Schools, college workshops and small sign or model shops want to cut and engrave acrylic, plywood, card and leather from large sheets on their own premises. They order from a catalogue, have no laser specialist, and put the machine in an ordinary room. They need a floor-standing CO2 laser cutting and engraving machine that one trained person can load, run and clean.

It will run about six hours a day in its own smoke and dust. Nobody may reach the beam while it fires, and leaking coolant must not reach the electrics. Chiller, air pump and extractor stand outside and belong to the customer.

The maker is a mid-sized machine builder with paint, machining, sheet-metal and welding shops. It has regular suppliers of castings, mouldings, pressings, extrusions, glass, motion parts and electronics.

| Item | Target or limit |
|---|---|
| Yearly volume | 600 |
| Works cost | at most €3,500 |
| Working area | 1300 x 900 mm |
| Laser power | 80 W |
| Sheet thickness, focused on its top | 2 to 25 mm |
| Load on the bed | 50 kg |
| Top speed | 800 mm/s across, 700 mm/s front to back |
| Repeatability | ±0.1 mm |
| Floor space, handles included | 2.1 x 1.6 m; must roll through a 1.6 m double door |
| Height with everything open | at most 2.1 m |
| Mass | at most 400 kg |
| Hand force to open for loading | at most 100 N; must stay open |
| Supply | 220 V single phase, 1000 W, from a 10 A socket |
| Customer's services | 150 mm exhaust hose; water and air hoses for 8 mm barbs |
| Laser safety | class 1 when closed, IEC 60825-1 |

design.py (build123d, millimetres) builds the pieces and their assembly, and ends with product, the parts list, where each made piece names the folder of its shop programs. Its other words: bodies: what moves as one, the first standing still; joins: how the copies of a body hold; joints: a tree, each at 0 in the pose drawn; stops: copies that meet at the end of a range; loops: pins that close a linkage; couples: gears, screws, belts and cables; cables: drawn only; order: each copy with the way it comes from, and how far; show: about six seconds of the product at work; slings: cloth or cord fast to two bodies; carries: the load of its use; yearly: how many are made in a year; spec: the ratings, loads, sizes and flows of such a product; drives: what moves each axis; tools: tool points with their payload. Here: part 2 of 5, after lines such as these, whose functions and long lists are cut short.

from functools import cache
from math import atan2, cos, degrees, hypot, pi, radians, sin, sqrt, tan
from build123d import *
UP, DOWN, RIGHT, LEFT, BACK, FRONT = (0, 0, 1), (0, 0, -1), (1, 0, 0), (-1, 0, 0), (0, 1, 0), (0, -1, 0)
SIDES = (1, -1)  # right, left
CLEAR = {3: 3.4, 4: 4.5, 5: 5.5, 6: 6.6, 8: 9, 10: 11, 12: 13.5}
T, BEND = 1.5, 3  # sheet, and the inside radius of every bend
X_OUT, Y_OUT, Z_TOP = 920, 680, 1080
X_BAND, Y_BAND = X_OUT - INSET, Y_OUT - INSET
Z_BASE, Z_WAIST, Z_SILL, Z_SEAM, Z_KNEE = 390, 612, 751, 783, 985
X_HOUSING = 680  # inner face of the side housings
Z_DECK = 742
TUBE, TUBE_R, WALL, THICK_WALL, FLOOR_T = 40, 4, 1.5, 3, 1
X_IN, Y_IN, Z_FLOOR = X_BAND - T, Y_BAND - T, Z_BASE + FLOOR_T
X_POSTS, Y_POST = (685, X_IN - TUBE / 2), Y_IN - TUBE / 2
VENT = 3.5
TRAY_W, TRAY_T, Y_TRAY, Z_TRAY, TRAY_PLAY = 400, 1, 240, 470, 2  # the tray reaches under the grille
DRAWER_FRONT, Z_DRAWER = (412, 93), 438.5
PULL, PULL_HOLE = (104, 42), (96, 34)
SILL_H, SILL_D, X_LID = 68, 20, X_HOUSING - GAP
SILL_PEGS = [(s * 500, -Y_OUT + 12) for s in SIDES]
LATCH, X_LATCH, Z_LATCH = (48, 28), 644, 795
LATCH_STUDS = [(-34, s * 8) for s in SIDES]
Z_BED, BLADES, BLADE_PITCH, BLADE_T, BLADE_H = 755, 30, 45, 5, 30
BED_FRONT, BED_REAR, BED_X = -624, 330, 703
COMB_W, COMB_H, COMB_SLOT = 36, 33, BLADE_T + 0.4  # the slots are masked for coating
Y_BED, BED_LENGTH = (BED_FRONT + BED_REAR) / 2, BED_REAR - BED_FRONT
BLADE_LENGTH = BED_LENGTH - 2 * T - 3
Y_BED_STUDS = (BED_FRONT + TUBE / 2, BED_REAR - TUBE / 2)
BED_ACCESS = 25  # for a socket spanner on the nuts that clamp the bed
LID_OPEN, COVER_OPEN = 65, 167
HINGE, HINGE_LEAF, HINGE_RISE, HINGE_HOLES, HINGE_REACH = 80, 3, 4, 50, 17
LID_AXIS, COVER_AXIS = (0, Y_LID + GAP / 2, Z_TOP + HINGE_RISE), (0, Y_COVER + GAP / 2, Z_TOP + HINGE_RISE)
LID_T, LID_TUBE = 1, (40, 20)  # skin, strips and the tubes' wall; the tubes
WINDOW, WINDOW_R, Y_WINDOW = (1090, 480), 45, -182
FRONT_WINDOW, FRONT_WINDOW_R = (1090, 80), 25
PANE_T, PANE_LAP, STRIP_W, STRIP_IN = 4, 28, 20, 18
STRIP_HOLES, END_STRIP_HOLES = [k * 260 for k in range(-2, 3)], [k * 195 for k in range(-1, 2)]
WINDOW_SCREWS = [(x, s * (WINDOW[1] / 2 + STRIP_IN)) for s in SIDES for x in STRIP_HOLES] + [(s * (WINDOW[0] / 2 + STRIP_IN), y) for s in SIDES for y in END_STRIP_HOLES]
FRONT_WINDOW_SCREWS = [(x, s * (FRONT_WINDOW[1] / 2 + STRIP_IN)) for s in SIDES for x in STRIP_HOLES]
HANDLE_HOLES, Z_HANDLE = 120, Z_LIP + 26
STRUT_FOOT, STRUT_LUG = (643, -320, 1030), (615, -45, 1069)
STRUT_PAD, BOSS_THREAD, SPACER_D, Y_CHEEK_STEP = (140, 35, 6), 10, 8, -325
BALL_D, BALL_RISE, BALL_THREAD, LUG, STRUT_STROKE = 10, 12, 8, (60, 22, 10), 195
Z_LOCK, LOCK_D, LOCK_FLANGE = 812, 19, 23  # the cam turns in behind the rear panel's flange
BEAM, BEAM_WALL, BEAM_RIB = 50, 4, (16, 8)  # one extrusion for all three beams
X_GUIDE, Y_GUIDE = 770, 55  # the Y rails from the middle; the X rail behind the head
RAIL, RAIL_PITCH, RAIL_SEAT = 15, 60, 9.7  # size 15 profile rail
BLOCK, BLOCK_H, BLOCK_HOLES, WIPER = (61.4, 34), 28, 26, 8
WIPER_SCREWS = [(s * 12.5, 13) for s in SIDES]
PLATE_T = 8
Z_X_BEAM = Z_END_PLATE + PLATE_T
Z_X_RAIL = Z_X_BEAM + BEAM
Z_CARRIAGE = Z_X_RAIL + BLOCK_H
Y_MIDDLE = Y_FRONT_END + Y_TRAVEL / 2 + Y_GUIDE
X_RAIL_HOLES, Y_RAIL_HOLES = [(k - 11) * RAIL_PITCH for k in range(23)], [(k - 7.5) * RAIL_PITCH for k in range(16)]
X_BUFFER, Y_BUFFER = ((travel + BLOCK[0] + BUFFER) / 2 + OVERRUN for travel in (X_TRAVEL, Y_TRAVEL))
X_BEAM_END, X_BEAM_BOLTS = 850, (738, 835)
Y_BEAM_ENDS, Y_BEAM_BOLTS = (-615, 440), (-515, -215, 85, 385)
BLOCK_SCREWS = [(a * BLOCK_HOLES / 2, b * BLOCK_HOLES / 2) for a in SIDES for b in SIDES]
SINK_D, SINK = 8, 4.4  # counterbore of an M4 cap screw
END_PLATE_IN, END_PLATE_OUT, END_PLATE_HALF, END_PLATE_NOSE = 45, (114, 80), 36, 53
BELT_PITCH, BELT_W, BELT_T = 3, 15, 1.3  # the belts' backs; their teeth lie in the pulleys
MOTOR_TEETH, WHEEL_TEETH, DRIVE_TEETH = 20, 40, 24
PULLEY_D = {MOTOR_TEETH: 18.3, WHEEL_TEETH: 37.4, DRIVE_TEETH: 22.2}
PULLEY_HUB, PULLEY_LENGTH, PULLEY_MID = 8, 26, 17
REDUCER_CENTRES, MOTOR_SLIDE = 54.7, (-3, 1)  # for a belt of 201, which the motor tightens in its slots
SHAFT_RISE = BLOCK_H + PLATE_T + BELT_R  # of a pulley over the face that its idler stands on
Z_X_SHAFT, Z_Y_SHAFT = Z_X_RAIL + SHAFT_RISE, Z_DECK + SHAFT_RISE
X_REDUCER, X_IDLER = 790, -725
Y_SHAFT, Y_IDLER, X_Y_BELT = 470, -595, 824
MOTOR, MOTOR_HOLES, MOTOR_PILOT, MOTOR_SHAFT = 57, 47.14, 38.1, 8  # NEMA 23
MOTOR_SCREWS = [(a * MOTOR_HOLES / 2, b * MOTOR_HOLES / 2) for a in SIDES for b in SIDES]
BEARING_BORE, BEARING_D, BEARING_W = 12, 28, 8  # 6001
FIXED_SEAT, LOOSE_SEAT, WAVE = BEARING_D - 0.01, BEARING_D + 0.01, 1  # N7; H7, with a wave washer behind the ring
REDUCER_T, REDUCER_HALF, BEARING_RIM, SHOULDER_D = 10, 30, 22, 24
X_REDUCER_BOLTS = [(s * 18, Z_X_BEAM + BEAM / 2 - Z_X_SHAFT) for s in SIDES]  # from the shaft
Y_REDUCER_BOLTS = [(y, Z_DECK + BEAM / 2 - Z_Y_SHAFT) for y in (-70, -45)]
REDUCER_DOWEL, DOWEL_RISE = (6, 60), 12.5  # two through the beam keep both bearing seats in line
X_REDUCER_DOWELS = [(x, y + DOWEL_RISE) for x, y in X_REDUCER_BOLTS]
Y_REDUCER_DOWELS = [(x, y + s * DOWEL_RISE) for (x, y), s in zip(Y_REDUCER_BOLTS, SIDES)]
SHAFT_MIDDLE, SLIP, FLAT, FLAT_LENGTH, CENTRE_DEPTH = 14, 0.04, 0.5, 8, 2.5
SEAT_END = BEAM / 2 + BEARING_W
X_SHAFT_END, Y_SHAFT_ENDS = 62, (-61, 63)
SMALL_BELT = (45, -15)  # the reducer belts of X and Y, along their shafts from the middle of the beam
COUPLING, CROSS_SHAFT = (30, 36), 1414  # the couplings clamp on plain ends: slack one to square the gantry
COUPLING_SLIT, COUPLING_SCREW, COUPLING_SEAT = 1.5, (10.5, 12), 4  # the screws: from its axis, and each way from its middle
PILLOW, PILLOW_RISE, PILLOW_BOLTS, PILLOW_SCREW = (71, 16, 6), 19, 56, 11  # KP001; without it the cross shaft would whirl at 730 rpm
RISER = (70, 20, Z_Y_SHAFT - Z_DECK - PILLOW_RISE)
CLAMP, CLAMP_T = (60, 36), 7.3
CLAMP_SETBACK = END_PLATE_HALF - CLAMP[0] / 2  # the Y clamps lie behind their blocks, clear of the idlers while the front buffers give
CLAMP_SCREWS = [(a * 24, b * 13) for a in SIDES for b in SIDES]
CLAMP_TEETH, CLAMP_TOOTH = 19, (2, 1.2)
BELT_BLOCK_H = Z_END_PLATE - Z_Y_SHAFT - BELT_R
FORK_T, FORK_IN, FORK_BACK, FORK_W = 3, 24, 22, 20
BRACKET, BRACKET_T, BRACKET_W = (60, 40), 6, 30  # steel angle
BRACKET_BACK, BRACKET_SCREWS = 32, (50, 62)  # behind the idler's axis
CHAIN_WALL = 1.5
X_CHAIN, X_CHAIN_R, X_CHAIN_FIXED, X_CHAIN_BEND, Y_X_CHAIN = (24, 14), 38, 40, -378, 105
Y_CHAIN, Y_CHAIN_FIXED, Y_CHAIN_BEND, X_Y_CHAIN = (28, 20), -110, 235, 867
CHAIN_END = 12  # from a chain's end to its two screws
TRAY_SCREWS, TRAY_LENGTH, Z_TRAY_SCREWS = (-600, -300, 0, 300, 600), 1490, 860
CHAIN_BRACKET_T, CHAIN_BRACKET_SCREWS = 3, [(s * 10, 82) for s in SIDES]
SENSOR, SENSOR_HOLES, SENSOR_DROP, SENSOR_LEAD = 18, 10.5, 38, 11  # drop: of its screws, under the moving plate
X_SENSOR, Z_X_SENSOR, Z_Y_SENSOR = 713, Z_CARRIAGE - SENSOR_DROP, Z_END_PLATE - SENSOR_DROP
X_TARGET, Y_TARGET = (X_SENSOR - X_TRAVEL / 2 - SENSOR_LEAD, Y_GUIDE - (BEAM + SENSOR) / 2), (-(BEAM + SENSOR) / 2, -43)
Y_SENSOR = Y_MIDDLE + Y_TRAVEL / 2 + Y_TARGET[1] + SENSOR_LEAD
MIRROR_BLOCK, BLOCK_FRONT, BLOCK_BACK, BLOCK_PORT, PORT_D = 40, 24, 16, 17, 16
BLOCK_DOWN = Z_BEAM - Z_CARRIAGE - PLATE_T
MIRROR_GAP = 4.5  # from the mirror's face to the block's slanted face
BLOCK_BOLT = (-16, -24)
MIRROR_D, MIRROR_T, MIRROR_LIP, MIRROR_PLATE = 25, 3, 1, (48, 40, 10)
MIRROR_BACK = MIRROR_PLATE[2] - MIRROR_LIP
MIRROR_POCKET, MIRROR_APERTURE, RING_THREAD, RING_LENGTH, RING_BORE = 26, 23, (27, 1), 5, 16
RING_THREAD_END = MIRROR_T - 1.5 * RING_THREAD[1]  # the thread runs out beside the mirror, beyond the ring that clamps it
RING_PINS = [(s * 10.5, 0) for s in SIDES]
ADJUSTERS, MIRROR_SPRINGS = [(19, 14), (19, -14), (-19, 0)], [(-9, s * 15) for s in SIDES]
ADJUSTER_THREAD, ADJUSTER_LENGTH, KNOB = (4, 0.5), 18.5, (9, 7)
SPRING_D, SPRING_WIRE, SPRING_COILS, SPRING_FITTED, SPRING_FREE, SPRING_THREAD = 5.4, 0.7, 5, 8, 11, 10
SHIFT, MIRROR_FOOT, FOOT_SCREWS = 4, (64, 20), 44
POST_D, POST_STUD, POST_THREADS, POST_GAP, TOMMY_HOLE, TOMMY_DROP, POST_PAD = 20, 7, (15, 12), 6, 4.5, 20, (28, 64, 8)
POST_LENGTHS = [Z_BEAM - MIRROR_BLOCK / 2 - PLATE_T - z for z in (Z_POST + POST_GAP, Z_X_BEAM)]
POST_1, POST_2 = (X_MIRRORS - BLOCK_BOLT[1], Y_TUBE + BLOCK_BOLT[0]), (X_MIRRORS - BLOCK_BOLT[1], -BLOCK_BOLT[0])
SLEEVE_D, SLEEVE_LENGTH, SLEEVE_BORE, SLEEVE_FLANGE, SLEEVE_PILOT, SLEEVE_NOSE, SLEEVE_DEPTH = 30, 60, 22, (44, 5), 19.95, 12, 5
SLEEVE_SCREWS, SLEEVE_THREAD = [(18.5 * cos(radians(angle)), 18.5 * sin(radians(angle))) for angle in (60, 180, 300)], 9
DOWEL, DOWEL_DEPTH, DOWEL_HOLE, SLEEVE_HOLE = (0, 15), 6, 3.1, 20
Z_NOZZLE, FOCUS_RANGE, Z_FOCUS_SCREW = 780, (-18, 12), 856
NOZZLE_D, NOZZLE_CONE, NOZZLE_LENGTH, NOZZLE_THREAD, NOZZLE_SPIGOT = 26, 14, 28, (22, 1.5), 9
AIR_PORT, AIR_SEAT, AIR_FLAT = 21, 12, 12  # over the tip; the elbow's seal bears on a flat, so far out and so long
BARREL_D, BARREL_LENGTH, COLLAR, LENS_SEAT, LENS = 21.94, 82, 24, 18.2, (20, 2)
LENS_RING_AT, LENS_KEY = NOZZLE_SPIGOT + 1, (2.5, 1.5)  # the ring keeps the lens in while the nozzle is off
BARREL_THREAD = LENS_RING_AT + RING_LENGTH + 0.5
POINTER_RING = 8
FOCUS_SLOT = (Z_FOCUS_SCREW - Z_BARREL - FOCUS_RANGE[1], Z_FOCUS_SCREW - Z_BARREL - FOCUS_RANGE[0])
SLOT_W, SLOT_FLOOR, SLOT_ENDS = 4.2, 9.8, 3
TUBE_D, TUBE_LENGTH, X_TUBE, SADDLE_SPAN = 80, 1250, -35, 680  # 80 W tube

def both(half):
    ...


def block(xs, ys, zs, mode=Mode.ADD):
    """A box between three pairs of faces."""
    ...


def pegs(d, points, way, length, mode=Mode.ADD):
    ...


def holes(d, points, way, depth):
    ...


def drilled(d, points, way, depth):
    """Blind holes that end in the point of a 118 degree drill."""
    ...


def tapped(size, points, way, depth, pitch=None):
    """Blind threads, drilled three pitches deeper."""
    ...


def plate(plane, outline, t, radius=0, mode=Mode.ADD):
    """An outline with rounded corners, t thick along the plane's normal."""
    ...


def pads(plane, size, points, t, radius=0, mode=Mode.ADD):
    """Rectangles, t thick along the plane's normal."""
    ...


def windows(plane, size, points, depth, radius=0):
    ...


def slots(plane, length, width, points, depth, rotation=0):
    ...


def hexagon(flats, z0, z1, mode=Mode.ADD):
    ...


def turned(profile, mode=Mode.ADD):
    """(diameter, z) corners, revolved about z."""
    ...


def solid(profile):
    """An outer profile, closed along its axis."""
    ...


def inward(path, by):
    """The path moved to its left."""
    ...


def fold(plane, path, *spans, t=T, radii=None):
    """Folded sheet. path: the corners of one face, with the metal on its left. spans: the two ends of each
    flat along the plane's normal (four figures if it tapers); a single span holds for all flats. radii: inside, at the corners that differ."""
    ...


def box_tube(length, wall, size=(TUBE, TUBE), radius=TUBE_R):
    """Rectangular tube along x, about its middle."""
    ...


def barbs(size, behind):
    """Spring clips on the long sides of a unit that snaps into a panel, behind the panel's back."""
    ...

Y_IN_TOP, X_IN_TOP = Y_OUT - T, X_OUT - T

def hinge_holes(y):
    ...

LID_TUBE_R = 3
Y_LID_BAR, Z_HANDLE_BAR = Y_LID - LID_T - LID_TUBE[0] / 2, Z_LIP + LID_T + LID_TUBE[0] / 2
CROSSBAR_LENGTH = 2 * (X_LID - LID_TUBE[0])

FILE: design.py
def make_lid_hinge_bar():
    with BuildPart() as bar:
        box_tube(2 * X_LID, LID_T, LID_TUBE, LID_TUBE_R)
        for d, side in ((CLEAR[5], 1), (SPACER_D + 0.2, -1)):
            holes(d, [(x, y - Y_LID_BAR, side * LID_TUBE[1] / 2) for x, y, _ in hinge_holes(LID_AXIS[1] - HINGE_REACH)], (0, 0, -side), LID_T)
    return bar.part


def make_hinge_spacer():
    """Carries a hinge screw's pull across the hollow bar."""
    with BuildPart() as spacer:
        pegs(SPACER_D, [(0, 0, 0)], UP, LID_TUBE[1] - LID_T)
        holes(SPACER_D - 2, [(0, 0, 0)], UP, LID_TUBE[1])
    return spacer.part


def make_lid_handle_bar():
    with BuildPart() as bar:
        box_tube(2 * X_LID, LID_T, LID_TUBE, LID_TUBE_R)
        holes(CLEAR[6], [(x, Z_HANDLE - Z_HANDLE_BAR, LID_TUBE[1] / 2) for x in both(HANDLE_HOLES / 2)], DOWN, LID_T)
        holes(12, [(x, Z_HANDLE - Z_HANDLE_BAR, -LID_TUBE[1] / 2) for x in both(HANDLE_HOLES / 2)], UP, LID_T)  # the screws' heads pass the inner wall
    return bar.part


def make_lid_crossbar():
    with BuildPart() as bar:
        box_tube(CROSSBAR_LENGTH, LID_T, LID_TUBE, LID_TUBE_R)
        holes(VENT, [(0, LID_TUBE[0] / 2, 0)], FRONT, LID_T)
    return bar.part


def make_strut_lug():
    """About its ball stud; it lies against the rail's inner face and under the skin."""
    with BuildPart() as lug:
        length, height, t = LUG
        pads(Plane.XY, (length, height), [(0, Z_TOP - LID_T - STRUT_LUG[2] - height / 2)], t, 2)
        holes(8, [(0, 0, 0)], UP, t)
    return lug.part


def pane(window, screws):
    pads(Plane.XY, [size + 2 * PANE_LAP for size in window], [(0, 0)], PANE_T, 5)
    holes(6, [(x, y, 0) for x, y in screws], UP, PANE_T)  # room for the acrylic to grow


def make_main_pane():
    with BuildPart() as sheet:
        pane(WINDOW, WINDOW_SCREWS)
    return sheet.part


def make_front_pane():
    with BuildPart() as sheet:
        pane(FRONT_WINDOW, FRONT_WINDOW_SCREWS)
    return sheet.part


def make_window_strip():
    with BuildPart() as strip:
        pads(Plane.XY, (FRONT_WINDOW[0] + 2 * PANE_LAP, STRIP_W), [(0, 0)], LID_T, 2)
        holes(CLEAR[4], [(x, 0, 0) for x in STRIP_HOLES], UP, LID_T)
    return strip.part


def make_window_end_strip():
    with BuildPart() as strip:
        pads(Plane.XY, (STRIP_W, WINDOW[1] + 2 * STRIP_IN - STRIP_W - 1), [(0, 0)], LID_T, 2)
        holes(CLEAR[4], [(0, y, 0) for y in END_STRIP_HOLES], UP, LID_T)
    return strip.part


NUT_PLATE = (HINGE, 16, 5)


def make_hinge_nut_plate():
    with BuildPart() as strip:
        pads(Plane.XY, NUT_PLATE[:2], [(0, 0)], NUT_PLATE[2], 3)
        holes(5, [(x, 0, 0) for x in both(HINGE_HOLES / 2)], UP, NUT_PLATE[2])
    return strip.part


def hinge_leaf(s, knuckles):
    """About the pin, which lies along x."""
    under = (-HINGE_RISE, HINGE_LEAF - HINGE_RISE)
    block(both(HINGE / 2), (s * (HINGE_RISE + 0.5), s * 27), under)
    for a, b in knuckles:
        block((a, b), (0, s * 6), under)
        pegs(2 * HINGE_RISE - 0.2, [(a, 0, 0)], RIGHT, b - a)
    holes(CLEAR[5], [(x, s * HINGE_REACH, 0) for x in both(HINGE_HOLES / 2)], DOWN, HINGE_RISE)


def make_hinge():
    with BuildPart() as leaf:
        hinge_leaf(1, [(-HINGE / 2, -14), (14, HINGE / 2)])
        pegs(4, [(-14, 0, 0)], RIGHT, 28)
    return leaf.part


def make_hinge_flap():
    with BuildPart() as leaf:
        hinge_leaf(-1, [both(13.9)])
        holes(4.1, [(-14, 0, 0)], RIGHT, 28)
    return leaf.part


def make_handle():
    with BuildPart() as handle:
        x = HANDLE_HOLES / 2
        plate(Plane.XZ.offset(-10), [(-x - 12, 0), (-x + 10, 0), (-x + 14, 30), (x - 14, 30), (x - 10, 0), (x + 12, 0), (x + 3, 42), (-x - 3, 42)], 20, 3)
        holes(6, [(u, 0, 0) for u in both(x)], UP, 12)
    return handle.part


def make_ball_stud():
    with BuildPart() as stud:
        turned(solid([(8, -BALL_THREAD), (8, 0), (5.5, 0), (5.5, BALL_RISE)]))
        hexagon(13, 0, 3.5)
        with Locations((0, 0, BALL_RISE)):
            Sphere(BALL_D / 2)
    return stud.part


def swung(y, z, axis, angle):
    """A point of a cover that is lifted by its front edge."""
    dy, dz, a = y - axis[1], z - axis[2], radians(angle)
    return axis[1] + dy * cos(a) + dz * sin(a), axis[2] - dy * sin(a) + dz * cos(a)


STRUT_TOP = Vector(STRUT_LUG[0], *swung(*STRUT_LUG[1:], LID_AXIS, LID_OPEN))
STRUT_WAY = STRUT_TOP - Vector(STRUT_FOOT)
STRUT_LENGTH, STRUT_TUBE, CLIP = STRUT_WAY.length, STRUT_STROKE + 45, (4, -4, 1.2)


def ball_socket(x):
    """DIN 71805, open toward -z, with the hole of its safety clip."""
    pegs(16, [(x, 0, -6)], UP, 14)
    holes(BALL_D + 0.1, [(x, 0, 0)], DOWN, 10)
    with Locations((x, 0, 0)):
        Sphere(BALL_D / 2 + 0.05, mode=Mode.SUBTRACT)
    holes(CLIP[2], [(x + CLIP[0], -10, CLIP[1])], BACK, 20)


def make_gas_spring():
    with BuildPart() as tube:
        pegs(8, [(6, 0, 1)], RIGHT, 14)
        pegs(18, [(20, 0, 0)], RIGHT, STRUT_TUBE - 20)
        holes(15, [(24, 0, 0)], RIGHT, STRUT_TUBE - 34)
        holes(8.1, [(STRUT_TUBE, 0, 0)], LEFT, 10)
        ball_socket(0)
    return tube.part


def make_gas_spring_rod():
    with BuildPart() as rod:
        pegs(14.9, [(STRUT_TUBE - 10, 0, 0)], LEFT, 8)
        pegs(8, [(STRUT_TUBE - 10, 0, 0)], RIGHT, STRUT_LENGTH - STRUT_TUBE + 4)
        ball_socket(STRUT_LENGTH)
    return rod.part


def make_socket_clip():
    with BuildPart() as clip:
        turned(solid([(CLIP[2], -7.5), (CLIP[2], 7.2), (2.4, 7.2), (2.4, 8.2)]))
    return clip.part


def make_lock():
    with BuildPart() as body:
        turned([(10.1, -24), (LOCK_D, -24), (LOCK_D, 0), (23, 0), (21, 3), (13.1, 3), (13.1, 0), (10.1, 0)])
    return body.part


def make_lock_plug():
    with BuildPart() as plug:
        turned(solid([(10, -25.5), (10, 0.05), (13, 0.05), (13, 3)]))
        block(both(3.5), both(3.5), (-28.3, -25.5))
        block(both(0.8), both(4), (-4, 3), Mode.SUBTRACT)
        holes(4, [(0, 0, -28.3)], UP, 8)
    return plug.part


def make_lock_cam():
    with BuildPart() as cam:
        pads(Plane.XY.offset(-28.5), (16, 52), [(0, 16)], 3, 5)
        block(both(3.55), both(3.55), (-29, -25), Mode.SUBTRACT)
    return cam.part


# ---------------------------------------------------------------- sill, drawer and bed

def make_sill():
    with BuildPart() as sill:
        top, back = Z_SILL + SILL_H, -Y_OUT + SILL_D
        fold(Plane.YZ, [(back, top), (-Y_OUT, top), (-Y_OUT, Z_SILL), (back, Z_SILL)], both(X_LID))
        windows(Plane.XZ.offset(Y_IN_TOP), [size + 0.4 for size in LATCH], [(s * X_LATCH, Z_LATCH) for s in SIDES], T, 2)
        holes(3, [(s * (X_LATCH + x), -Y_OUT, Z_LATCH + z) for s in SIDES for x, z in LATCH_STUDS], BACK, T)
        holes(5, [(x, y, Z_SILL) for x, y in SILL_PEGS], UP, T)
    return sill.part


def make_sill_latch():
    """Flush slide latch with its bolt out; z = 0 lies against the back of the sill."""
    with BuildPart() as latch:
        pads(Plane.XY, LATCH, [(0, 0)], T + 1, 2)
        block((-40, 26), both(14), (-2, 0))
        block((-26, 26), both(14), (-12, 0))
        block((26, X_HOUSING + 8 - X_LATCH), both(4), (-9.5, -3.5))
        windows(Plane.XY.offset(-6), (26, 16), [(0, 0)], 10, 2)
        block((3, 7), both(8), (-6, T))
        holes(CLEAR[3], [(x, y, 0) for x, y in LATCH_STUDS], DOWN, 2)
    return latch.part


def make_drawer_tray():
    with BuildPart() as tray:
        x, back = TRAY_W / 2, Y_TRAY - TRAY_T - BEND
        fold(Plane.XZ, [(-x, Z_TRAY), (-x, Z_FLOOR), (x, Z_FLOOR), (x, Z_TRAY)], (-back, Y_BAND), t=TRAY_T)
        fold(Plane.YZ, [(back - 10, Z_FLOOR), (Y_TRAY, Z_FLOOR), (Y_TRAY, Z_TRAY)], both(x - TRAY_T - BEND), t=TRAY_T)
    return tray.part


def make_drawer_front():
    with BuildPart() as front:
        pads(Plane.XY, DRAWER_FRONT, [(0, 0)], T, 1.5)
        windows(Plane.XY, PULL_HOLE, [(0, 0)], T, 2)
    return front.part


def make_drawer_pull():
    with BuildPart() as pull:
        pads(Plane.XY, PULL, [(0, 0)], 2, 3)
        body = [size - 0.4 for size in PULL_HOLE]
        pads(Plane.XY.offset(-18), body, [(0, 0)], 18, 2)
        windows(Plane.XY.offset(-16), (body[0] - 4, body[1] - 9), [(0, 0)], 18, 2)
        block(both(body[0] / 2 - 1), (3, body[1] / 2 - 4), (0, 2))
        barbs(body, T)
    return pull.part


def make_bed_side():
    with BuildPart() as tube:
        box_tube(BED_LENGTH, WALL)
        holes(BED_ACCESS, [(y - Y_BED, BED_X - TUBE / 2 - X_POSTS[0], TUBE / 2) for y in Y_BED_STUDS], DOWN, TUBE)
    return tube.part


def make_bed_cross_tube():
    with BuildPart() as tube:
        box_tube(2 * BED_X, WALL)
        holes(13, [(s * X_POSTS[0], 0, -TUBE / 2) for s in SIDES], UP, WALL)
        holes(BED_ACCESS, [(s * X_POSTS[0], 0, TUBE / 2) for s in SIDES], DOWN, WALL)
    return tube.part


def make_comb():
    """The slotted leg is at +y; the plain one stops the blades' ends."""
    with BuildPart() as comb:
        fold(Plane.YZ, [(0, COMB_H), (0, 0), (COMB_W, 0), (COMB_W, COMB_H)], both(BED_X - TUBE))
        gaps = [((k - BLADES + 1) * BLADE_PITCH / 2, TUBE - BLADE_H / 2) for k in range(2 * BLADES - 1)]
        windows(Plane.XZ.offset(-COMB_W), (COMB_SLOT, BLADE_H), gaps, T)
    return comb.part


BLADE = [(-BLADE_T / 2, 0), (BLADE_T / 2, 0), (BLADE_T / 2, BLADE_H - 7), (0.6, BLADE_H), (-0.6, BLADE_H), (-BLADE_T / 2, BLADE_H - 7)]


def make_blade():
    with BuildPart() as blade:
        plate(Plane.YZ.offset(-BLADE_LENGTH / 2), BLADE, BLADE_LENGTH)
    return blade.part


def make_label(length, width):
    with BuildPart() as label:
        pads(Plane.XY, (length, width), [(0, 0)], 0.6, 2)
    return label.part


# ---------------------------------------------------------------- beams, rails and plates

RIB_SIDE = [(BEAM / 2 - BEAM_WALL, BEAM_WALL), (BEAM_RIB[0] / 2 + 2, BEAM_WALL), (BEAM_RIB[0] / 2, BEAM_RIB[1])]
BEAM_OUTLINE = [(1 - BEAM / 2, 0), (BEAM / 2 - 1, 0), (BEAM / 2, 1), (BEAM / 2, BEAM - 1), (BEAM / 2 - 1, BEAM), (1 - BEAM / 2, BEAM), (-BEAM / 2, BEAM - 1), (-BEAM / 2, 1)]
BEAM_FLOOR = RIB_SIDE + [(-y, z) for y, z in reversed(RIB_SIDE)]
BEAM_VOID = BEAM_FLOOR + [(y, BEAM - z) for y, z in reversed(BEAM_FLOOR)]


def beam(start, end, rail_screws, buffers):
    """Along x, standing on z = 0, with the threads for its rail and buffers."""
    plate(Plane.YZ.offset(start), BEAM_OUTLINE, end - start)
    plate(Plane.YZ.offset(start), BEAM_VOID, end - start, mode=Mode.SUBTRACT)
    holes(4, [(x, 0, BEAM) for x in rail_screws], DOWN, BEAM_RIB[1])
    holes(6, [(x, 0, BEAM) for x in buffers], DOWN, BEAM_RIB[1])


def make_y_beam():
    """Screwed from below, so that it is aligned with rail and gantry on."""
    with BuildPart() as member:
        beam(*Y_BEAM_ENDS, [Y_MIDDLE + y for y in Y_RAIL_HOLES], [Y_MIDDLE + y for y in both(Y_BUFFER)])
        holes(6, [(y, 0, 0) for y in Y_BEAM_BOLTS], UP, BEAM_RIB[1])
        holes(REDUCER_DOWEL[0], [(Y_SHAFT + y, -BEAM / 2, Z_Y_SHAFT - Z_DECK + z) for y, z in Y_REDUCER_DOWELS], BACK, BEAM)
        holes(CLEAR[6], [(Y_SHAFT + y, -BEAM / 2, BEAM / 2) for y, _ in Y_REDUCER_BOLTS], BACK, BEAM)
        holes(3, [(Y_SENSOR + y, BEAM / 2, Z_Y_SENSOR - Z_DECK) for y in both(SENSOR_HOLES / 2)], FRONT, BEAM_WALL)
    return member.part


def make_x_beam():
    with BuildPart() as member:
        beam(*both(X_BEAM_END), X_RAIL_HOLES, both(X_BUFFER))
        holes(11, [(s * x, 0, BEAM) for s in SIDES for x in X_BEAM_BOLTS], DOWN, BEAM_RIB[1])  # its screws are reached through the top
        holes(CLEAR[6], [(s * x, 0, 0) for s in SIDES for x in X_BEAM_BOLTS], UP, BEAM_RIB[1])
        holes(REDUCER_DOWEL[0], [(X_REDUCER + x, -BEAM / 2, Z_X_SHAFT - Z_X_BEAM + z) for x, z in X_REDUCER_DOWELS], BACK, BEAM)
        holes(CLEAR[6], [(X_REDUCER + x, -BEAM / 2, BEAM / 2) for x, _ in X_REDUCER_BOLTS], BACK, BEAM)
        holes(5, [(X_IDLER - back, 0, BEAM) for back in BRACKET_SCREWS], DOWN, BEAM_RIB[1])
        holes(4, [(x, BEAM / 2, Z_TRAY_SCREWS - Z_X_BEAM) for x in TRAY_SCREWS], FRONT, BEAM_WALL)
        holes(3, [(X_SENSOR + x, -BEAM / 2, Z_X_SENSOR - Z_X_BEAM) for x in both(SENSOR_HOLES / 2)], BACK, BEAM_WALL)
    return member.part


def rail_section(play):
    half = [(RAIL / 2, 0), (RAIL / 2, 5), (RAIL / 2 - 2, 7), (RAIL / 2 - 2, 9), (RAIL / 2, 11), (RAIL / 2, RAIL)]
    return inward(half + [(-y, z) for y, z in reversed(half)], -play)


def make_rail(length, screws):
    with BuildPart() as rail:
        plate(Plane.YZ.offset(-length / 2), rail_section(0), length)
        holes(CLEAR[4], [(x, 0, 0) for x in screws], UP, RAIL)
        holes(7.5, [(x, 0, RAIL_SEAT) for x in screws], UP, RAIL)
    return rail.part


def make_rail_block():
    """About the rail's underside."""
    with BuildPart() as carriage:
        block(both(BLOCK[0] / 2 - WIPER), both(BLOCK[1] / 2), (4.3, BLOCK_H))
        plate(Plane.YZ.offset(-BLOCK[0]), rail_section(0.015), 2 * BLOCK[0], mode=Mode.SUBTRACT)
        holes(4, [(x, y, BLOCK_H) for x, y in BLOCK_SCREWS], DOWN, 6)
        for s in SIDES:
            holes(3, [(s * (BLOCK[0] / 2 - WIPER), y, z) for y, z in WIPER_SCREWS], (-s, 0, 0), 6)
    return carriage.part


def make_block_wiper():
    with BuildPart() as cap:
        pads(Plane.YZ.offset(BLOCK[0] / 2 - WIPER), (BLOCK[1] - 1, 22.5), [(0, 16)], WIPER, 2)
        plate(Plane.YZ, rail_section(0.05), BLOCK[0], mode=Mode.SUBTRACT)
        holes(CLEAR[3], [(0, y, z) for y, z in WIPER_SCREWS], RIGHT, BLOCK[0])
    return cap.part


def sunk(points):
    """Counterbored holes for M4 cap screws, from the top of a plate."""
    holes(CLEAR[4], [(x, y, 0) for x, y in points], UP, PLATE_T)
    holes(SINK_D, [(x, y, PLATE_T) for x, y in points], DOWN, SINK)


def end_plate(s, outline):
    """About the middle of its rail block."""
    plate(Plane.XY, outline, PLATE_T, 7)
    sunk(BLOCK_SCREWS)
    holes(4, [(s * (X_Y_BELT - X_GUIDE) + across, CLAMP_SETBACK + along, 0) for along, across in CLAMP_SCREWS], UP, PLATE_T)
    holes(6, [(s * (x - X_GUIDE), 0, 0) for x in X_BEAM_BOLTS], UP, PLATE_T)


def make_right_end_plate():
    with BuildPart() as end:
        x0, x1, y = -END_PLATE_IN, END_PLATE_OUT[0], END_PLATE_HALF
        end_plate(1, [(x0, -END_PLATE_NOSE), (x0 + 22, -END_PLATE_NOSE), (x0 + 40, -y), (x1, -y), (x1, y), (x0, y)])
        holes(CLEAR[8], [(*Y_TARGET, 0)], UP, PLATE_T)
        holes(3, [(X_Y_CHAIN - X_GUIDE + x, CHAIN_END, 0) for x in both(6)], UP, PLATE_T)
    return end.part


def make_left_end_plate():
    with BuildPart() as end:
        x0, x1, y = -END_PLATE_OUT[1], END_PLATE_IN, END_PLATE_HALF
        end_plate(-1, [(x0, -y), (-34, -END_PLATE_NOSE), (x1, -END_PLATE_NOSE), (x1, y), (x0, y)])
        holes(5, [(POST_2[0] + X_GUIDE + x, POST_2[1] - Y_GUIDE, 0) for x in both(FOOT_SCREWS / 2)], UP, PLATE_T)
    return end.part


def make_carriage():
    """About the head's axis; the tongue at +x carries the home switch's target."""
    with BuildPart() as carriage:
        plate(Plane.XY, [(-22, -22), (22, -22), (32, 10), (64, 10), (64, 32), (32, 32), (32, 92), (-32, 92), (-32, 10)], PLATE_T, 7)
        sunk([(x, Y_GUIDE + y) for x, y in BLOCK_SCREWS])
        holes(4, [(x, Y_GUIDE + y, 0) for x, y in CLAMP_SCREWS] + [(x, y, 0) for x, y in CHAIN_BRACKET_SCREWS], UP, PLATE_T)
        holes(SLEEVE_HOLE, [(0, 0, 0)], UP, PLATE_T)
        holes(DOWEL_HOLE, [(*DOWEL, 0)], UP, PLATE_T)
        holes(CLEAR[3], [(x, y, 0) for x, y in SLEEVE_SCREWS], UP, PLATE_T)
        holes(CLEAR[8], [(*X_TARGET, 0)], UP, PLATE_T)
    return carriage.part


def make_belt_clamp():
    """The belt lies in the groove at z = 0, and its teeth in the cross slots."""
    with BuildPart() as clamp:
        pads(Plane.XY.offset(BELT_T - CLAMP_T), CLAMP, [(0, 0)], CLAMP_T, 3)
        block(both(CLAMP[0]), both(BELT_W / 2 + 0.5), (0, BELT_T), Mode.SUBTRACT)
        slots(Plane.XY.offset(-CLAMP_TOOTH[1]), BELT_W + 3, CLAMP_TOOTH[0], [((k - CLAMP_TEETH // 2) * BELT_PITCH, 0) for k in range(CLAMP_TEETH)], CLAMP_T, 90)
        holes(CLEAR[4], [(x, y, BELT_T) for x, y in CLAMP_SCREWS], DOWN, CLAMP_T)
    return clamp.part


def make_belt_block():
    with BuildPart() as spacer:
        pads(Plane.XY, CLAMP, [(0, 0)], BELT_BLOCK_H, 3)
        holes(CLEAR[4], [(x, y, 0) for x, y in CLAMP_SCREWS], UP, BELT_BLOCK_H)
    return spacer.part


# ---------------------------------------------------------------- reducers and idlers

FIXED, LOOSE = (FIXED_SEAT, BEARING_W), (LOOSE_SEAT, BEARING_W + WAVE)  # a loose plate slides off its bearing for a new belt
MOTOR_SLOT, MOTOR_PLAY = REDUCER_CENTRES + sum(MOTOR_SLIDE) / 2, MOTOR_SLIDE[1] - MOTOR_SLIDE[0]
PILOT_SLOT = MOTOR_PILOT + 0.2


def reducer_plate(outline, bolts, dowels, pocket, motor=False):
    """About its shaft, y up; the bearing's pocket opens toward the beam, at z = 0."""
    seat, depth = pocket
    plate(Plane.XY.offset(-REDUCER_T), outline, REDUCER_T, 7)
    turned([(0, 0), (seat + 1, 0), (seat, -0.5), (seat, -depth), (SHOULDER_D, -depth), (SHOULDER_D, -REDUCER_T), (0, -REDUCER_T)], Mode.SUBTRACT)
    holes(CLEAR[6], [(x, y, 0) for x, y in bolts], DOWN, REDUCER_T)
    holes(REDUCER_DOWEL[0], [(x, y, 0) for x, y in dowels], DOWN, REDUCER_T)
    if motor:
        for width, points in ((PILOT_SLOT, [(0, 0)]), (CLEAR[4], MOTOR_SCREWS)):
            slots(Plane.XY.offset(-REDUCER_T), width + MOTOR_PLAY, width, [(x, MOTOR_SLOT + y) for x, y in points], REDUCER_T, 90)


def x_plate_outline(top):
    foot = Z_X_BEAM + 5 - Z_X_SHAFT
    return [(-REDUCER_HALF, foot), (REDUCER_HALF, foot), (REDUCER_HALF, top), (-REDUCER_HALF, top)]


def y_plate(hand, pocket, motor=False):
    foot, nose, top = Z_DECK + 5 - Z_Y_SHAFT, -82, REDUCER_CENTRES + REDUCER_HALF
    upper = [(REDUCER_HALF, top), (-REDUCER_HALF, top)] if motor else [(REDUCER_HALF, BEARING_RIM)]
    outline = [(nose, foot), (REDUCER_HALF, foot), *upper, (-REDUCER_HALF, BEARING_RIM), (-REDUCER_HALF - 18, 0), (nose, 0)]
    reducer_plate(*([(hand * x, y) for x, y in points] for points in (outline, Y_REDUCER_BOLTS, Y_REDUCER_DOWELS)), pocket, motor)


def make_x_motor_plate():
    with BuildPart() as side:
        reducer_plate(x_plate_outline(REDUCER_CENTRES + REDUCER_HALF), X_REDUCER_BOLTS, X_REDUCER_DOWELS, FIXED, motor=True)
    return side.part


def make_x_bearing_plate():
    with BuildPart() as side:
        reducer_plate(x_plate_outline(BEARING_RIM), X_REDUCER_BOLTS, X_REDUCER_DOWELS, LOOSE)
    return side.part


def make_y_motor_plate():
    with BuildPart() as side:
        y_plate(1, FIXED, motor=True)
    return side.part


def make_y_bearing_plate():
    with BuildPart() as side:
        y_plate(-1, LOOSE)
    return side.part


def make_y_outer_plate():
    with BuildPart() as side:
        y_plate(1, FIXED)
    return side.part


def shaft_side(end):
    """From the middle outward: shoulder, m5 bearing seat, and the end that a pulley or coupling slips on."""
    seat, slip = BEARING_BORE + 0.01, BEARING_BORE - SLIP
    steps = [(SHAFT_MIDDLE - SLIP, BEAM / 2 - 0.4), (SHAFT_MIDDLE - SLIP - 0.8, BEAM / 2), (seat, BEAM / 2)]
    if end == SEAT_END:
        return [*steps, (seat, end - 0.5), (seat - 1, end)]
    return [*steps, (seat, SEAT_END), (slip, SEAT_END + 0.5), (slip, end - 0.5), (slip - 1, end)]


def shaft_profile(start, end):
    return [(d, -z) for d, z in reversed(shaft_side(-start))] + shaft_side(end)


HUB = PULLEY_MID - PULLEY_HUB / 2  # from a belt to its pulley's set screw
X_SHAFT, Y_SHAFT_PROFILE = shaft_profile(-SEAT_END, X_SHAFT_END), shaft_profile(*Y_SHAFT_ENDS)
X_SHAFT_FLATS = [(HUB, SHAFT_MIDDLE), (SMALL_BELT[0] + HUB, BEARING_BORE)]
Y_SHAFT_FLATS = [(SMALL_BELT[1] + HUB, SHAFT_MIDDLE), (X_Y_BELT - X_GUIDE - HUB, BEARING_BORE)]


def flats(seats):
    """For set screws, on the +x side."""
    for z, d in seats:
        block((d / 2 - FLAT, d), both(d), (z - FLAT_LENGTH / 2, z + FLAT_LENGTH / 2), Mode.SUBTRACT)


def centred(profile):
    """A shaft with a 60 degree centre hole in each end."""
    (_, start), (_, end), mouth = profile[0], profile[-1], 2 * CENTRE_DEPTH * tan(radians(30))
    turned([(0, start + CENTRE_DEPTH), (mouth, start), *profile, (mouth, end), (0, end - CENTRE_DEPTH)])


def make_x_shaft():
    with BuildPart() as shaft:
        centred(X_SHAFT)
        flats(X_SHAFT_FLATS)
    return shaft.part


def make_y_shaft():
    with BuildPart() as shaft:
        centred(Y_SHAFT_PROFILE)
        flats(Y_SHAFT_FLATS)
    return shaft.part


def make_cross_shaft():
    with BuildPart() as shaft:
        Cylinder(BEARING_BORE / 2, CROSS_SHAFT)
    return shaft.part


def make_pillow_block():
    """About its shaft, which lies along z; the foot is at -y."""
    with BuildPart() as housing:
        length, width, foot = PILLOW
        block(both(length / 2), (-PILLOW_RISE, foot - PILLOW_RISE), both(width / 2))
        block(both(PILLOW_RISE - 1), (-PILLOW_RISE, 0), both(width / 2))
        Cylinder(PILLOW_RISE - 0.5, width)
        Cylinder(11.05, width, mode=Mode.SUBTRACT)
        holes(7, [(x, -PILLOW_RISE, 0) for x in both(PILLOW_BOLTS / 2)], BACK, foot)
    return housing.part


def make_pillow_insert():
    with BuildPart() as ring:
        bore, start, end = BEARING_BORE + 0.02, -PILLOW[1] / 2, PILLOW_SCREW + 3.5
        turned([(bore, start), (22, start), (22, end), (bore, end)])
        holes(4, [(0, 0, PILLOW_SCREW)], RIGHT, 11)
    return ring.part


def make_riser():
    with BuildPart() as riser:
        pads(Plane.XY, RISER[:2], [(0, 0)], RISER[2])
        holes(CLEAR[6], [(x, 0, 0) for x in both(PILLOW_BOLTS / 2)], UP, RISER[2])
    return riser.part


PULLEYS = {"Motor pulley": (MOTOR_TEETH, MOTOR_SHAFT, 18), "X wheel": (WHEEL_TEETH, BEARING_BORE, 28), "Y wheel": (WHEEL_TEETH, SHAFT_MIDDLE, 28),
           "X pulley": (DRIVE_TEETH, SHAFT_MIDDLE, 26), "Y pulley": (DRIVE_TEETH, BEARING_BORE, 24)}  # teeth, bore, hub


def flanged_wheel(teeth, bore):
    """About the middle of its belt."""
    d, half = PULLEY_D[teeth], BELT_W / 2 + 0.5
    with BuildSketch() as section:
        Circle(d / 2)
        with PolarLocations(d / 2 - 0.3, teeth):
            Circle(0.95, mode=Mode.SUBTRACT)
    extrude(section.sketch, half, both=True)
    for s in SIDES:
        pegs(d + 5, [(0, 0, s * half)], (0, 0, s), 1)
    holes(bore, [(0, 0, -PULLEY_LENGTH)], UP, 2 * PULLEY_LENGTH)

def make_pulley(name):
    """The hub points to +z, its set screw to +x."""
    teeth, bore, hub = PULLEYS[name]
    with BuildPart() as pulley:
        pegs(hub, [(0, 0, PULLEY_MID)], DOWN, PULLEY_HUB)
        flanged_wheel(teeth, bore)
        holes(4, [(0, 0, HUB)], RIGHT, hub)
    return pulley.part


def make_idler():
    with BuildPart() as wheel:
        flanged_wheel(DRIVE_TEETH, 10.06)
    return wheel.part


def make_idler_hub():
    with BuildPart() as hub:
        x, y = FORK_IN / 2, BELT_W / 2 + 1.55
        turned([(5.1, -x), (12, -x), (12, -y), (10, -y), (10, y), (12, y), (12, x), (5.1, x)])
    return hub.part


def make_coupling():
    """Each hub is slit at +x, and a screw across the slit draws it shut."""
    with BuildPart() as coupling:
        d, half = COUPLING[0], COUPLING[1] / 2
        bellows = [(dia, z + dz) for z in (-4, -1, 2) for dia, dz in ((d, 0.5), (d - 8, 0.5), (d - 8, 1.5), (d, 1.5))]
        turned([(BEARING_BORE + 0.02, -half), (d, -half), *bellows, (d, half), (BEARING_BORE + 0.02, half)])
        for s in SIDES:
            screw = (COUPLING_SCREW[0], 0, s * COUPLING_SCREW[1])
            block((0, d), both(COUPLING_SLIT / 2), (s * 6, s * half), Mode.SUBTRACT)
            block((0, d), (0, d), (s * 5, s * 6), Mode.SUBTRACT)
            holes(4, [screw], FRONT, d)
            holes(CLEAR[4], [screw], BACK, d)
            holes(7.4, [Vector(screw) + (0, COUPLING_SEAT, 0)], BACK, d)
    return coupling.part


def make_belt(centres, first, second):
    """Round two pulleys: the first at the origin, the second along x."""
    with BuildPart() as belt:
        for extra, mode in ((BELT_T, Mode.ADD), (0, Mode.SUBTRACT)):
            a, b = (PULLEY_D[teeth] / 2 + extra for teeth in (first, second))
            lean = Vector((a - b) / centres, sqrt(1 - ((a - b) / centres) ** 2))
            p, q = lean * a, lean * b + Vector(centres, 0)
            with BuildSketch() as loop:
                with BuildLine():
                    ThreePointArc(p, (-a, 0), (p.X, -p.Y))
                    Line((p.X, -p.Y), (q.X, -q.Y))
                    ThreePointArc((q.X, -q.Y), (centres + b, 0), q)
                    Line(q, p)
                make_face()
            extrude(loop.sketch, BELT_W / 2, both=True, mode=mode)
    return belt.part


def make_motor(length):
    """The shaft leaves along +z from the flange at z = 0; the socket is at the top, +y."""
    with BuildPart() as stator:
        pads(Plane.XY.offset(-length), (MOTOR, MOTOR), [(0, 0)], length, 4)
        windows(Plane.XY.offset(-length + 10), (12, 12), [(a * MOTOR / 2, b * MOTOR / 2) for a in SIDES for b in SIDES], length - 18, 3)
        pegs(MOTOR_PILOT, [(0, 0, 0)], UP, 1.6)
        block(both(8), (MOTOR / 2, MOTOR / 2 + 6), (-length, -length + 10))
        turned(solid([(MOTOR_SHAFT + 0.06, 2 - length), (MOTOR_SHAFT + 0.06, 10 - length), (35.3, 10 - length), (35.3, -8), (MOTOR_SHAFT + 0.06, -8), (MOTOR_SHAFT + 0.06, 2)]), Mode.SUBTRACT)
        holes(4, [(x, y, 0) for x, y in MOTOR_SCREWS], DOWN, 8)
    return stator.part


def make_rotor(length):
    with BuildPart() as rotor:
        turned(solid([(MOTOR_SHAFT, 2.1 - length), (MOTOR_SHAFT, 10.1 - length), (35, 10.1 - length), (35, -8.1), (MOTOR_SHAFT, -8.1), (MOTOR_SHAFT, 23.5), (MOTOR_SHAFT - 1, 24)]))
        block((MOTOR_SHAFT / 2 - FLAT, MOTOR_SHAFT), both(MOTOR_SHAFT), (3, 24), Mode.SUBTRACT)
    return rotor.part


def make_idler_fork():
    """About the idler's axis, which lies along y; the belt pulls toward +x."""
    with BuildPart() as fork:
        y = FORK_IN / 2 + FORK_T
        fold(Plane.XY, [(9, y), (-FORK_BACK, y), (-FORK_BACK, -y), (9, -y)], both(FORK_W / 2), t=FORK_T)
        holes(CLEAR[5], [(0, -y, 0)], BACK, 2 * y)
        holes(CLEAR[6], [(-FORK_BACK, 0, 0)], RIGHT, FORK_T)
    return fork.part


def make_idler_bracket():
    """About its heel; the foot points away from the idler. Two runs of 200 N stress it to 100 MPa."""
    with BuildPart() as bracket:
        (height, foot), t = BRACKET, BRACKET_T
        plate(Plane.XZ.offset(-BRACKET_W / 2), [(0, 0), (foot, 0), (foot, t), (t, t), (t, height), (0, height)], BRACKET_W)
        holes(CLEAR[6], [(0, 0, SHAFT_RISE)], RIGHT, t)
        holes(CLEAR[5], [(back - BRACKET_BACK, 0, 0) for back in BRACKET_SCREWS], UP, t)
    return bracket.part


# ---------------------------------------------------------------- cable chains

def make_chain(size, radius, lower, upper):
    """The bend is about the origin and the runs go to +x; each end is screwed down through its lower wall."""
    width, height = size
    with BuildPart() as chain:
        for wall, mode in ((0, Mode.ADD), (CHAIN_WALL, Mode.SUBTRACT)):
            outer, inner = radius + height / 2 - wall, radius - height / 2 + wall
            with BuildSketch(Plane.XZ) as side:
                Circle(outer)
                Circle(inner, mode=Mode.SUBTRACT)
                Rectangle(2 * outer, 3 * outer, align=(Align.MIN, Align.CENTER), mode=Mode.SUBTRACT)
                for length, z in ((lower, -radius), (upper, radius)):
                    with Locations((0, z)):
                        Rectangle(length, outer - inner, align=(Align.MIN, Align.CENTER))
            extrude(side.sketch, width / 2 - wall, both=True, mode=mode)
        links = [Pos(x, 0, z) for length, z in ((lower, -radius), (upper, radius)) for x in range(10, int(length) - 2 * CHAIN_END - 5, 20)]
        links += [Rot(0, -angle, 0) * Pos(0, 0, radius) for angle in range(15, 180, 30)]
        with Locations(*links):
            Box(9, width - 2 * CHAIN_WALL - 2, height + 2, mode=Mode.SUBTRACT)  # between the cross bars
            Box(1.2, width + 2, height - 5, mode=Mode.SUBTRACT)  # between the side plates
        for length, z in ((lower, -radius), (upper, radius)):
            windows(Plane.XY.offset(z), (12, width - 2 * CHAIN_WALL - 2), [(length - CHAIN_END, 0)], height)
            holes(CLEAR[3], [(length - CHAIN_END, y, z) for y in both(6)], DOWN, height)
    return chain.part


def make_chain_tray():
    """About the top rear edge of the X beam."""
    with BuildPart() as tray:
        reach = Y_X_CHAIN - Y_GUIDE - BEAM / 2 + X_CHAIN[0] / 2 + 5
        fold(Plane.YZ, [(T, -28), (T, -T), (reach, -T), (reach, 10)], both(TRAY_LENGTH / 2))
        holes(CLEAR[4], [(x, 0, Z_TRAY_SCREWS - Z_X_RAIL) for x in TRAY_SCREWS], BACK, T)
        holes(CLEAR[3], [(X_CHAIN_FIXED - CHAIN_END, Y_X_CHAIN - Y_GUIDE - BEAM / 2 + y, 0) for y in both(6)], DOWN, T)
    return tray.part


CHAIN_RISE = Z_X_RAIL + 2 * X_CHAIN_R - Z_CARRIAGE - PLATE_T


def make_chain_bracket():
    """About the head's axis, on top of the carriage."""
    with BuildPart() as bracket:
        y, t = Y_X_CHAIN - X_CHAIN[0] / 2, CHAIN_BRACKET_T
        fold(Plane.YZ, [(y - 18, 0), (y, 0), (y, CHAIN_RISE - t), (y + X_CHAIN[0], CHAIN_RISE - t)], both(17), t=t)
        holes(CLEAR[4], [(x, v, 0) for x, v in CHAIN_BRACKET_SCREWS], UP, t)
        holes(3, [(0, Y_X_CHAIN + v, CHAIN_RISE) for v in both(6)], DOWN, t)
    return bracket.part


def make_sensor():
    """Inductive switch, 18 square; it senses at its +y end, and is screwed down along z."""
    with BuildPart() as sensor:
        pads(Plane.XY, (SENSOR, 36), [(0, 13)], SENSOR, 1.5)
        pegs(6, [(0, -5, SENSOR / 2)], FRONT, 4)
        holes(3.2, [(x, 0, 0) for x in both(SENSOR_HOLES / 2)], UP, SENSOR)
    return sensor.part


# ---------------------------------------------------------------- optics

MIRROR_SEAT = Plane((0, 0, 0), x_dir=(-1, 0, 1), z_dir=(1, 0, 1))


def mirror_block():
    """About the middle of its mirror: the beam passes between the ports at -x and -z."""
    slant = MIRROR_GAP * sqrt(2)
    outline = [(-BLOCK_FRONT, -BLOCK_DOWN), (BLOCK_BACK, -BLOCK_DOWN), (BLOCK_BACK, -BLOCK_BACK - slant), (-BLOCK_BACK - slant, BLOCK_BACK), (-BLOCK_FRONT, BLOCK_BACK)]
    plate(Plane.XZ.offset(-MIRROR_BLOCK / 2), outline, MIRROR_BLOCK)
    holes(BLOCK_PORT, [(-BLOCK_FRONT, 0, 0)], RIGHT, 2 * BLOCK_FRONT)
    holes(BLOCK_PORT, [(0, 0, -BLOCK_DOWN)], UP, 2 * BLOCK_DOWN)
    tapped(3, [MIRROR_SEAT.from_local_coords((x, y, -MIRROR_GAP)) for x, y in MIRROR_SPRINGS], tuple(-MIRROR_SEAT.z_dir), SPRING_THREAD)


def make_corner_block():
    with BuildPart() as corner:
        mirror_block()
        holes(CLEAR[6], [(BLOCK_BOLT[0], -MIRROR_BLOCK / 2, BLOCK_BOLT[1])], BACK, MIRROR_BLOCK)
    return corner.part


def make_head_block():
    with BuildPart() as head:
        mirror_block()
        holes(SLEEVE_HOLE, [(0, 0, -BLOCK_DOWN)], UP, SLEEVE_DEPTH)
        tapped(3, [(x, y, -BLOCK_DOWN) for x, y in SLEEVE_SCREWS], UP, SLEEVE_THREAD)
        drilled(3, [(*DOWEL, -BLOCK_DOWN)], UP, DOWEL_DEPTH)
    return head.part


def make_mirror_plate():
    """About the middle of the mirror's face; its back is at +z."""
    with BuildPart() as holder:
        pads(Plane.XY.offset(-MIRROR_LIP), MIRROR_PLATE[:2], [(0, 0)], MIRROR_PLATE[2], 3)
        holes(MIRROR_APERTURE, [(0, 0, 0)], DOWN, MIRROR_LIP)
        holes(MIRROR_POCKET, [(0, 0, 0)], UP, MIRROR_BACK)
        holes(RING_THREAD[0], [(0, 0, RING_THREAD_END)], UP, MIRROR_BACK)
        holes(ADJUSTER_THREAD[0], [(x, y, MIRROR_BACK) for x, y in ADJUSTERS], DOWN, MIRROR_PLATE[2])
        holes(CLEAR[3], [(x, y, MIRROR_BACK) for x, y in MIRROR_SPRINGS], DOWN, MIRROR_PLATE[2])
    return holder.part


RING, LENS_RING = ([(d - 1, 0), (d, 0.5), (d, RING_LENGTH - 0.5), (d - 1, RING_LENGTH)] for d in (RING_THREAD[0], NOZZLE_THREAD[0]))


def make_mirror_ring():
    with BuildPart() as ring:
        turned([(RING_BORE, 0), *RING, (RING_BORE, RING_LENGTH)])
        holes(2, [(x, y, 0) for x, y in RING_PINS], UP, RING_LENGTH)
    return ring.part


ADJUSTER = [(2.4, 0), (3, 0.3), (3, 1.5), (ADJUSTER_THREAD[0], 2), (ADJUSTER_THREAD[0], ADJUSTER_LENGTH), (KNOB[0] - 1, ADJUSTER_LENGTH),
            (KNOB[0], ADJUSTER_LENGTH + 0.5), (KNOB[0], ADJUSTER_LENGTH + KNOB[1] - 0.5), (KNOB[0] - 1, ADJUSTER_LENGTH + KNOB[1])]


def make_adjuster():
    """Knurled thumb screw, about its tip."""
    with BuildPart() as screw:
        turned(solid(ADJUSTER))
    return screw.part


def make_mirror_spring():
    with BuildPart() as spring:
        bore = SPRING_D - 2 * SPRING_WIRE
        turned([(bore, 0), (SPRING_D, 0), (SPRING_D, SPRING_FITTED), (bore, SPRING_FITTED)])
    return spring.part


def post_profile(length):
    return [(POST_D - 1, 0), (POST_D, 0.5), (POST_D, length - 0.5), (POST_D - 1, length)]


def mirror_post(length):
    turned(solid(post_profile(length)))
    tapped(6, [(0, 0, 0)], UP, POST_THREADS[0])
    tapped(6, [(0, 0, length)], DOWN, POST_THREADS[1])
    holes(TOMMY_HOLE, [(-POST_D / 2, 0, length - TOMMY_DROP)], RIGHT, POST_D)


def make_mirror_foot():
    """Carries a post, and slides along y under its two screws."""
    with BuildPart() as foot:
        pads(Plane.XY, MIRROR_FOOT, [(0, 0)], PLATE_T, 3)
        slots(Plane.XY, CLEAR[5] + 2 * SHIFT, CLEAR[5], [(x, 0) for x in both(FOOT_SCREWS / 2)], PLATE_T, 90)
        holes(6, [(0, 0, 0)], UP, PLATE_T)
    return foot.part


def make_rear_mirror_post():
    with BuildPart() as post:
        mirror_post(POST_LENGTHS[0])
    return post.part


def make_gantry_mirror_post():
    with BuildPart() as post:
        mirror_post(POST_LENGTHS[1])
    return post.part


def nose(thread, start, end):
    """A threaded nose with its relief, from a shoulder at start."""
    d, pitch = thread
    root = d - 1.4 * pitch
    return [(root, start), (root, start + 2 * pitch), (d, start + 2 * pitch), (d, end - 0.7 * pitch), (root, end)]


SLEEVE = [(SLEEVE_D - 1, -SLEEVE_LENGTH), (SLEEVE_D, 0.5 - SLEEVE_LENGTH), (SLEEVE_D, -SLEEVE_FLANGE[1]), (SLEEVE_FLANGE[0] - 1, -SLEEVE_FLANGE[1]), (SLEEVE_FLANGE[0], 0.5 - SLEEVE_FLANGE[1]),
          (SLEEVE_FLANGE[0], -0.5), (SLEEVE_FLANGE[0] - 1, 0), (SLEEVE_PILOT, 0), (SLEEVE_PILOT, SLEEVE_NOSE - 0.5), (SLEEVE_PILOT - 1, SLEEVE_NOSE)]
SLEEVE_INSIDE = [(SLEEVE_BORE + 1, -SLEEVE_LENGTH), (SLEEVE_BORE, 0.5 - SLEEVE_LENGTH), (SLEEVE_BORE, -3), (PORT_D, -3), (PORT_D, SLEEVE_NOSE)]


def make_lens_sleeve():
    """About the flange that bears under the carriage; its three screws turn the focus screw to the left, clear of the beam."""
    with BuildPart() as sleeve:
        turned(SLEEVE + SLEEVE_INSIDE[::-1])
        holes(CLEAR[3], [(x, y, 0) for x, y in SLEEVE_SCREWS], DOWN, SLEEVE_FLANGE[1])
        holes(ADJUSTER_THREAD[0], [(0, 0, Z_FOCUS_SCREW - Z_CARRIAGE)], LEFT, SLEEVE_D)
    return sleeve.part


LENS_POCKET = NOZZLE_THREAD[0] - NOZZLE_THREAD[1]
BARREL = [(NOZZLE_D - 1, 0), (NOZZLE_D, 0.5), (NOZZLE_D, COLLAR - 0.5), (NOZZLE_D - 1, COLLAR), (BARREL_D, COLLAR), (BARREL_D, BARREL_LENGTH - 0.5), (BARREL_D - 1, BARREL_LENGTH)]
BARREL_INSIDE = [(LENS_POCKET, 0), (LENS_POCKET, LENS_SEAT), (PORT_D, LENS_SEAT), (PORT_D, BARREL_LENGTH)]


def make_lens_barrel():
    """The focus screw's tip runs in the slot, whose ends stop the barrel."""
    with BuildPart() as barrel:
        turned(BARREL + BARREL_INSIDE[::-1])
        holes(NOZZLE_THREAD[0], [(0, 0, 0)], UP, BARREL_THREAD)
        slots(Plane.YZ.offset(SLOT_FLOOR), FOCUS_SLOT[1] - FOCUS_SLOT[0] + SLOT_ENDS, SLOT_W, [(0, sum(FOCUS_SLOT) / 2)], 3, 90)
    return barrel.part


def make_lens_ring():
    """Presses the lens up through an O-ring; a flat key turns it by the slot in its lower face."""
    with BuildPart() as ring:
        turned([(PORT_D, 0), *LENS_RING, (PORT_D, RING_LENGTH)])
        block(both(NOZZLE_D), both(LENS_KEY[0] / 2), (0, LENS_KEY[1]), Mode.SUBTRACT)
    return ring.part


NOZZLE = [(5, 0), (NOZZLE_D, NOZZLE_CONE), (NOZZLE_D, NOZZLE_LENGTH - 0.5), (NOZZLE_D - 1, NOZZLE_LENGTH), *nose(NOZZLE_THREAD, NOZZLE_LENGTH, NOZZLE_LENGTH + NOZZLE_SPIGOT)]
NOZZLE_BORES = [(15, 21), (8, 28), (5.5, 33), (3, 39)]  # drill and depth from the top; they clear the cone of a 12 mm beam


def make_nozzle():
    """About its tip."""
    with BuildPart() as nozzle:
        turned(solid(NOZZLE))
        for d, depth in NOZZLE_BORES:
            drilled(d, [(0, 0, NOZZLE_LENGTH + NOZZLE_SPIGOT)], DOWN, depth)
        block((AIR_SEAT, NOZZLE_D), both(NOZZLE_D), [AIR_PORT + z for z in both(AIR_FLAT / 2)], Mode.SUBTRACT)
        holes(5, [(0, 0, AIR_PORT)], RIGHT, NOZZLE_D)
    return nozzle.part


def make_disc(d, thickness):
    with BuildPart() as disc:
        pegs(d, [(0, 0, 0)], UP, thickness)
    return disc.part


def make_air_elbow():
    """Push-in elbow: its M5 thread points to -z, its mouth to +y."""
    with BuildPart() as elbow:
        turned(solid([(5, -4), (5, 0), (9, 0), (9, 16)]))
        hexagon(9, 0, 4)
        pegs(11, [(0, 3, 11)], BACK, 15)
        holes(2.5, [(0, 0, -4)], UP, 15)
        holes(6, [(0, 18, 11)], FRONT, 10)
        holes(2.5, [(0, 18, 11)], FRONT, 18)
    return elbow.part


POINTER_ARM, POINTER_RISE, POINTER_NOSE, POINTER_LENGTH = 42, 54, 8, 20  # from the focus to the arm's end; the pointer's length before and behind it
POINTER_AT, POINTER_WAY = (-POINTER_ARM, 0, 0), (-POINTER_ARM, 0, POINTER_RISE)


def make_pointer():
    """Red dot pointer on its ring holder, aimed past the nozzle's cone at the focus. It stands to the left, clear of the lid."""
    with BuildPart() as pointer:
        Cylinder(NOZZLE_D / 2 + 4, POINTER_RING)
        block((-POINTER_ARM, 0), both(4), both(POINTER_RING / 2))
        pegs(11, [Vector(POINTER_AT) - Vector(POINTER_WAY).normalized() * POINTER_NOSE], POINTER_WAY, POINTER_NOSE + POINTER_LENGTH)
        Cylinder(NOZZLE_D / 2 + 0.05, POINTER_RING, mode=Mode.SUBTRACT)
        holes(4, [(0, 0, 0)], FRONT, NOZZLE_D)
    return pointer.part


TUBE_CAP = 25
GLASS_END = TUBE_LENGTH / 2 - TUBE_CAP
NIPPLES, NIPPLE_LENGTH = (GLASS_END - 50, TUBE_D / 2 + 14), 22  # along the tube, and from its axis
ELECTRODES = (GLASS_END - 35, TUBE_D / 2 + 5)


def make_laser_tube():
    """Along z, firing toward -z: discharge bore, water jacket and gas reservoir. The inlet is at -y, the outlet at +y."""
    with BuildPart() as tube:
        half = [(9, GLASS_END), (36, GLASS_END), (TUBE_D, GLASS_END - 25)]
        turned(half + [(d, -z) for d, z in reversed(half)])
        for inner, outer, end in ((12, 24, GLASS_END - 40), (28, TUBE_D - 4, GLASS_END - 30)):
            turned([(inner, -end), (outer, -end), (outer, end), (inner, end)], Mode.SUBTRACT)
        for s in SIDES:
            z, y = s * NIPPLES[0], -s * NIPPLES[1]
            pegs(8, [(0, -s * 13, z)], (0, -s, 0), NIPPLES[1] - 8)
            pegs(7, [(0, y, z)], (0, 0, -s), NIPPLE_LENGTH)
            holes(4, [(0, y, z)], (0, s, 0), NIPPLES[1] - 10)
            holes(4, [(0, y, z)], (0, 0, -s), NIPPLE_LENGTH)
            pegs(3, [(TUBE_D / 2 - 1, 0, s * ELECTRODES[0])], RIGHT, 9)
    return tube.part


def make_anode_boot():
    """About the tube's axis; the lead enters from -y."""
    with BuildPart() as boot:
        pegs(18, [(TUBE_D / 2 - 4, 0, 0)], RIGHT, 22)
        Cylinder(TUBE_D / 2, 20, mode=Mode.SUBTRACT)
        holes(9, [(0, 0, 0)], RIGHT, TUBE_D / 2 + 12)
        holes(6.2, [(ELECTRODES[1], 0, 0)], FRONT, 10)
    return boot.part


def make_tube_mirror_cell():
    with BuildPart() as cell:
        turned(solid([(26, 0), (26, 10), (40, 10), (40, TUBE_CAP)]))
        holes(12, [(0, 0, TUBE_CAP)], DOWN, 6)
    return cell.part
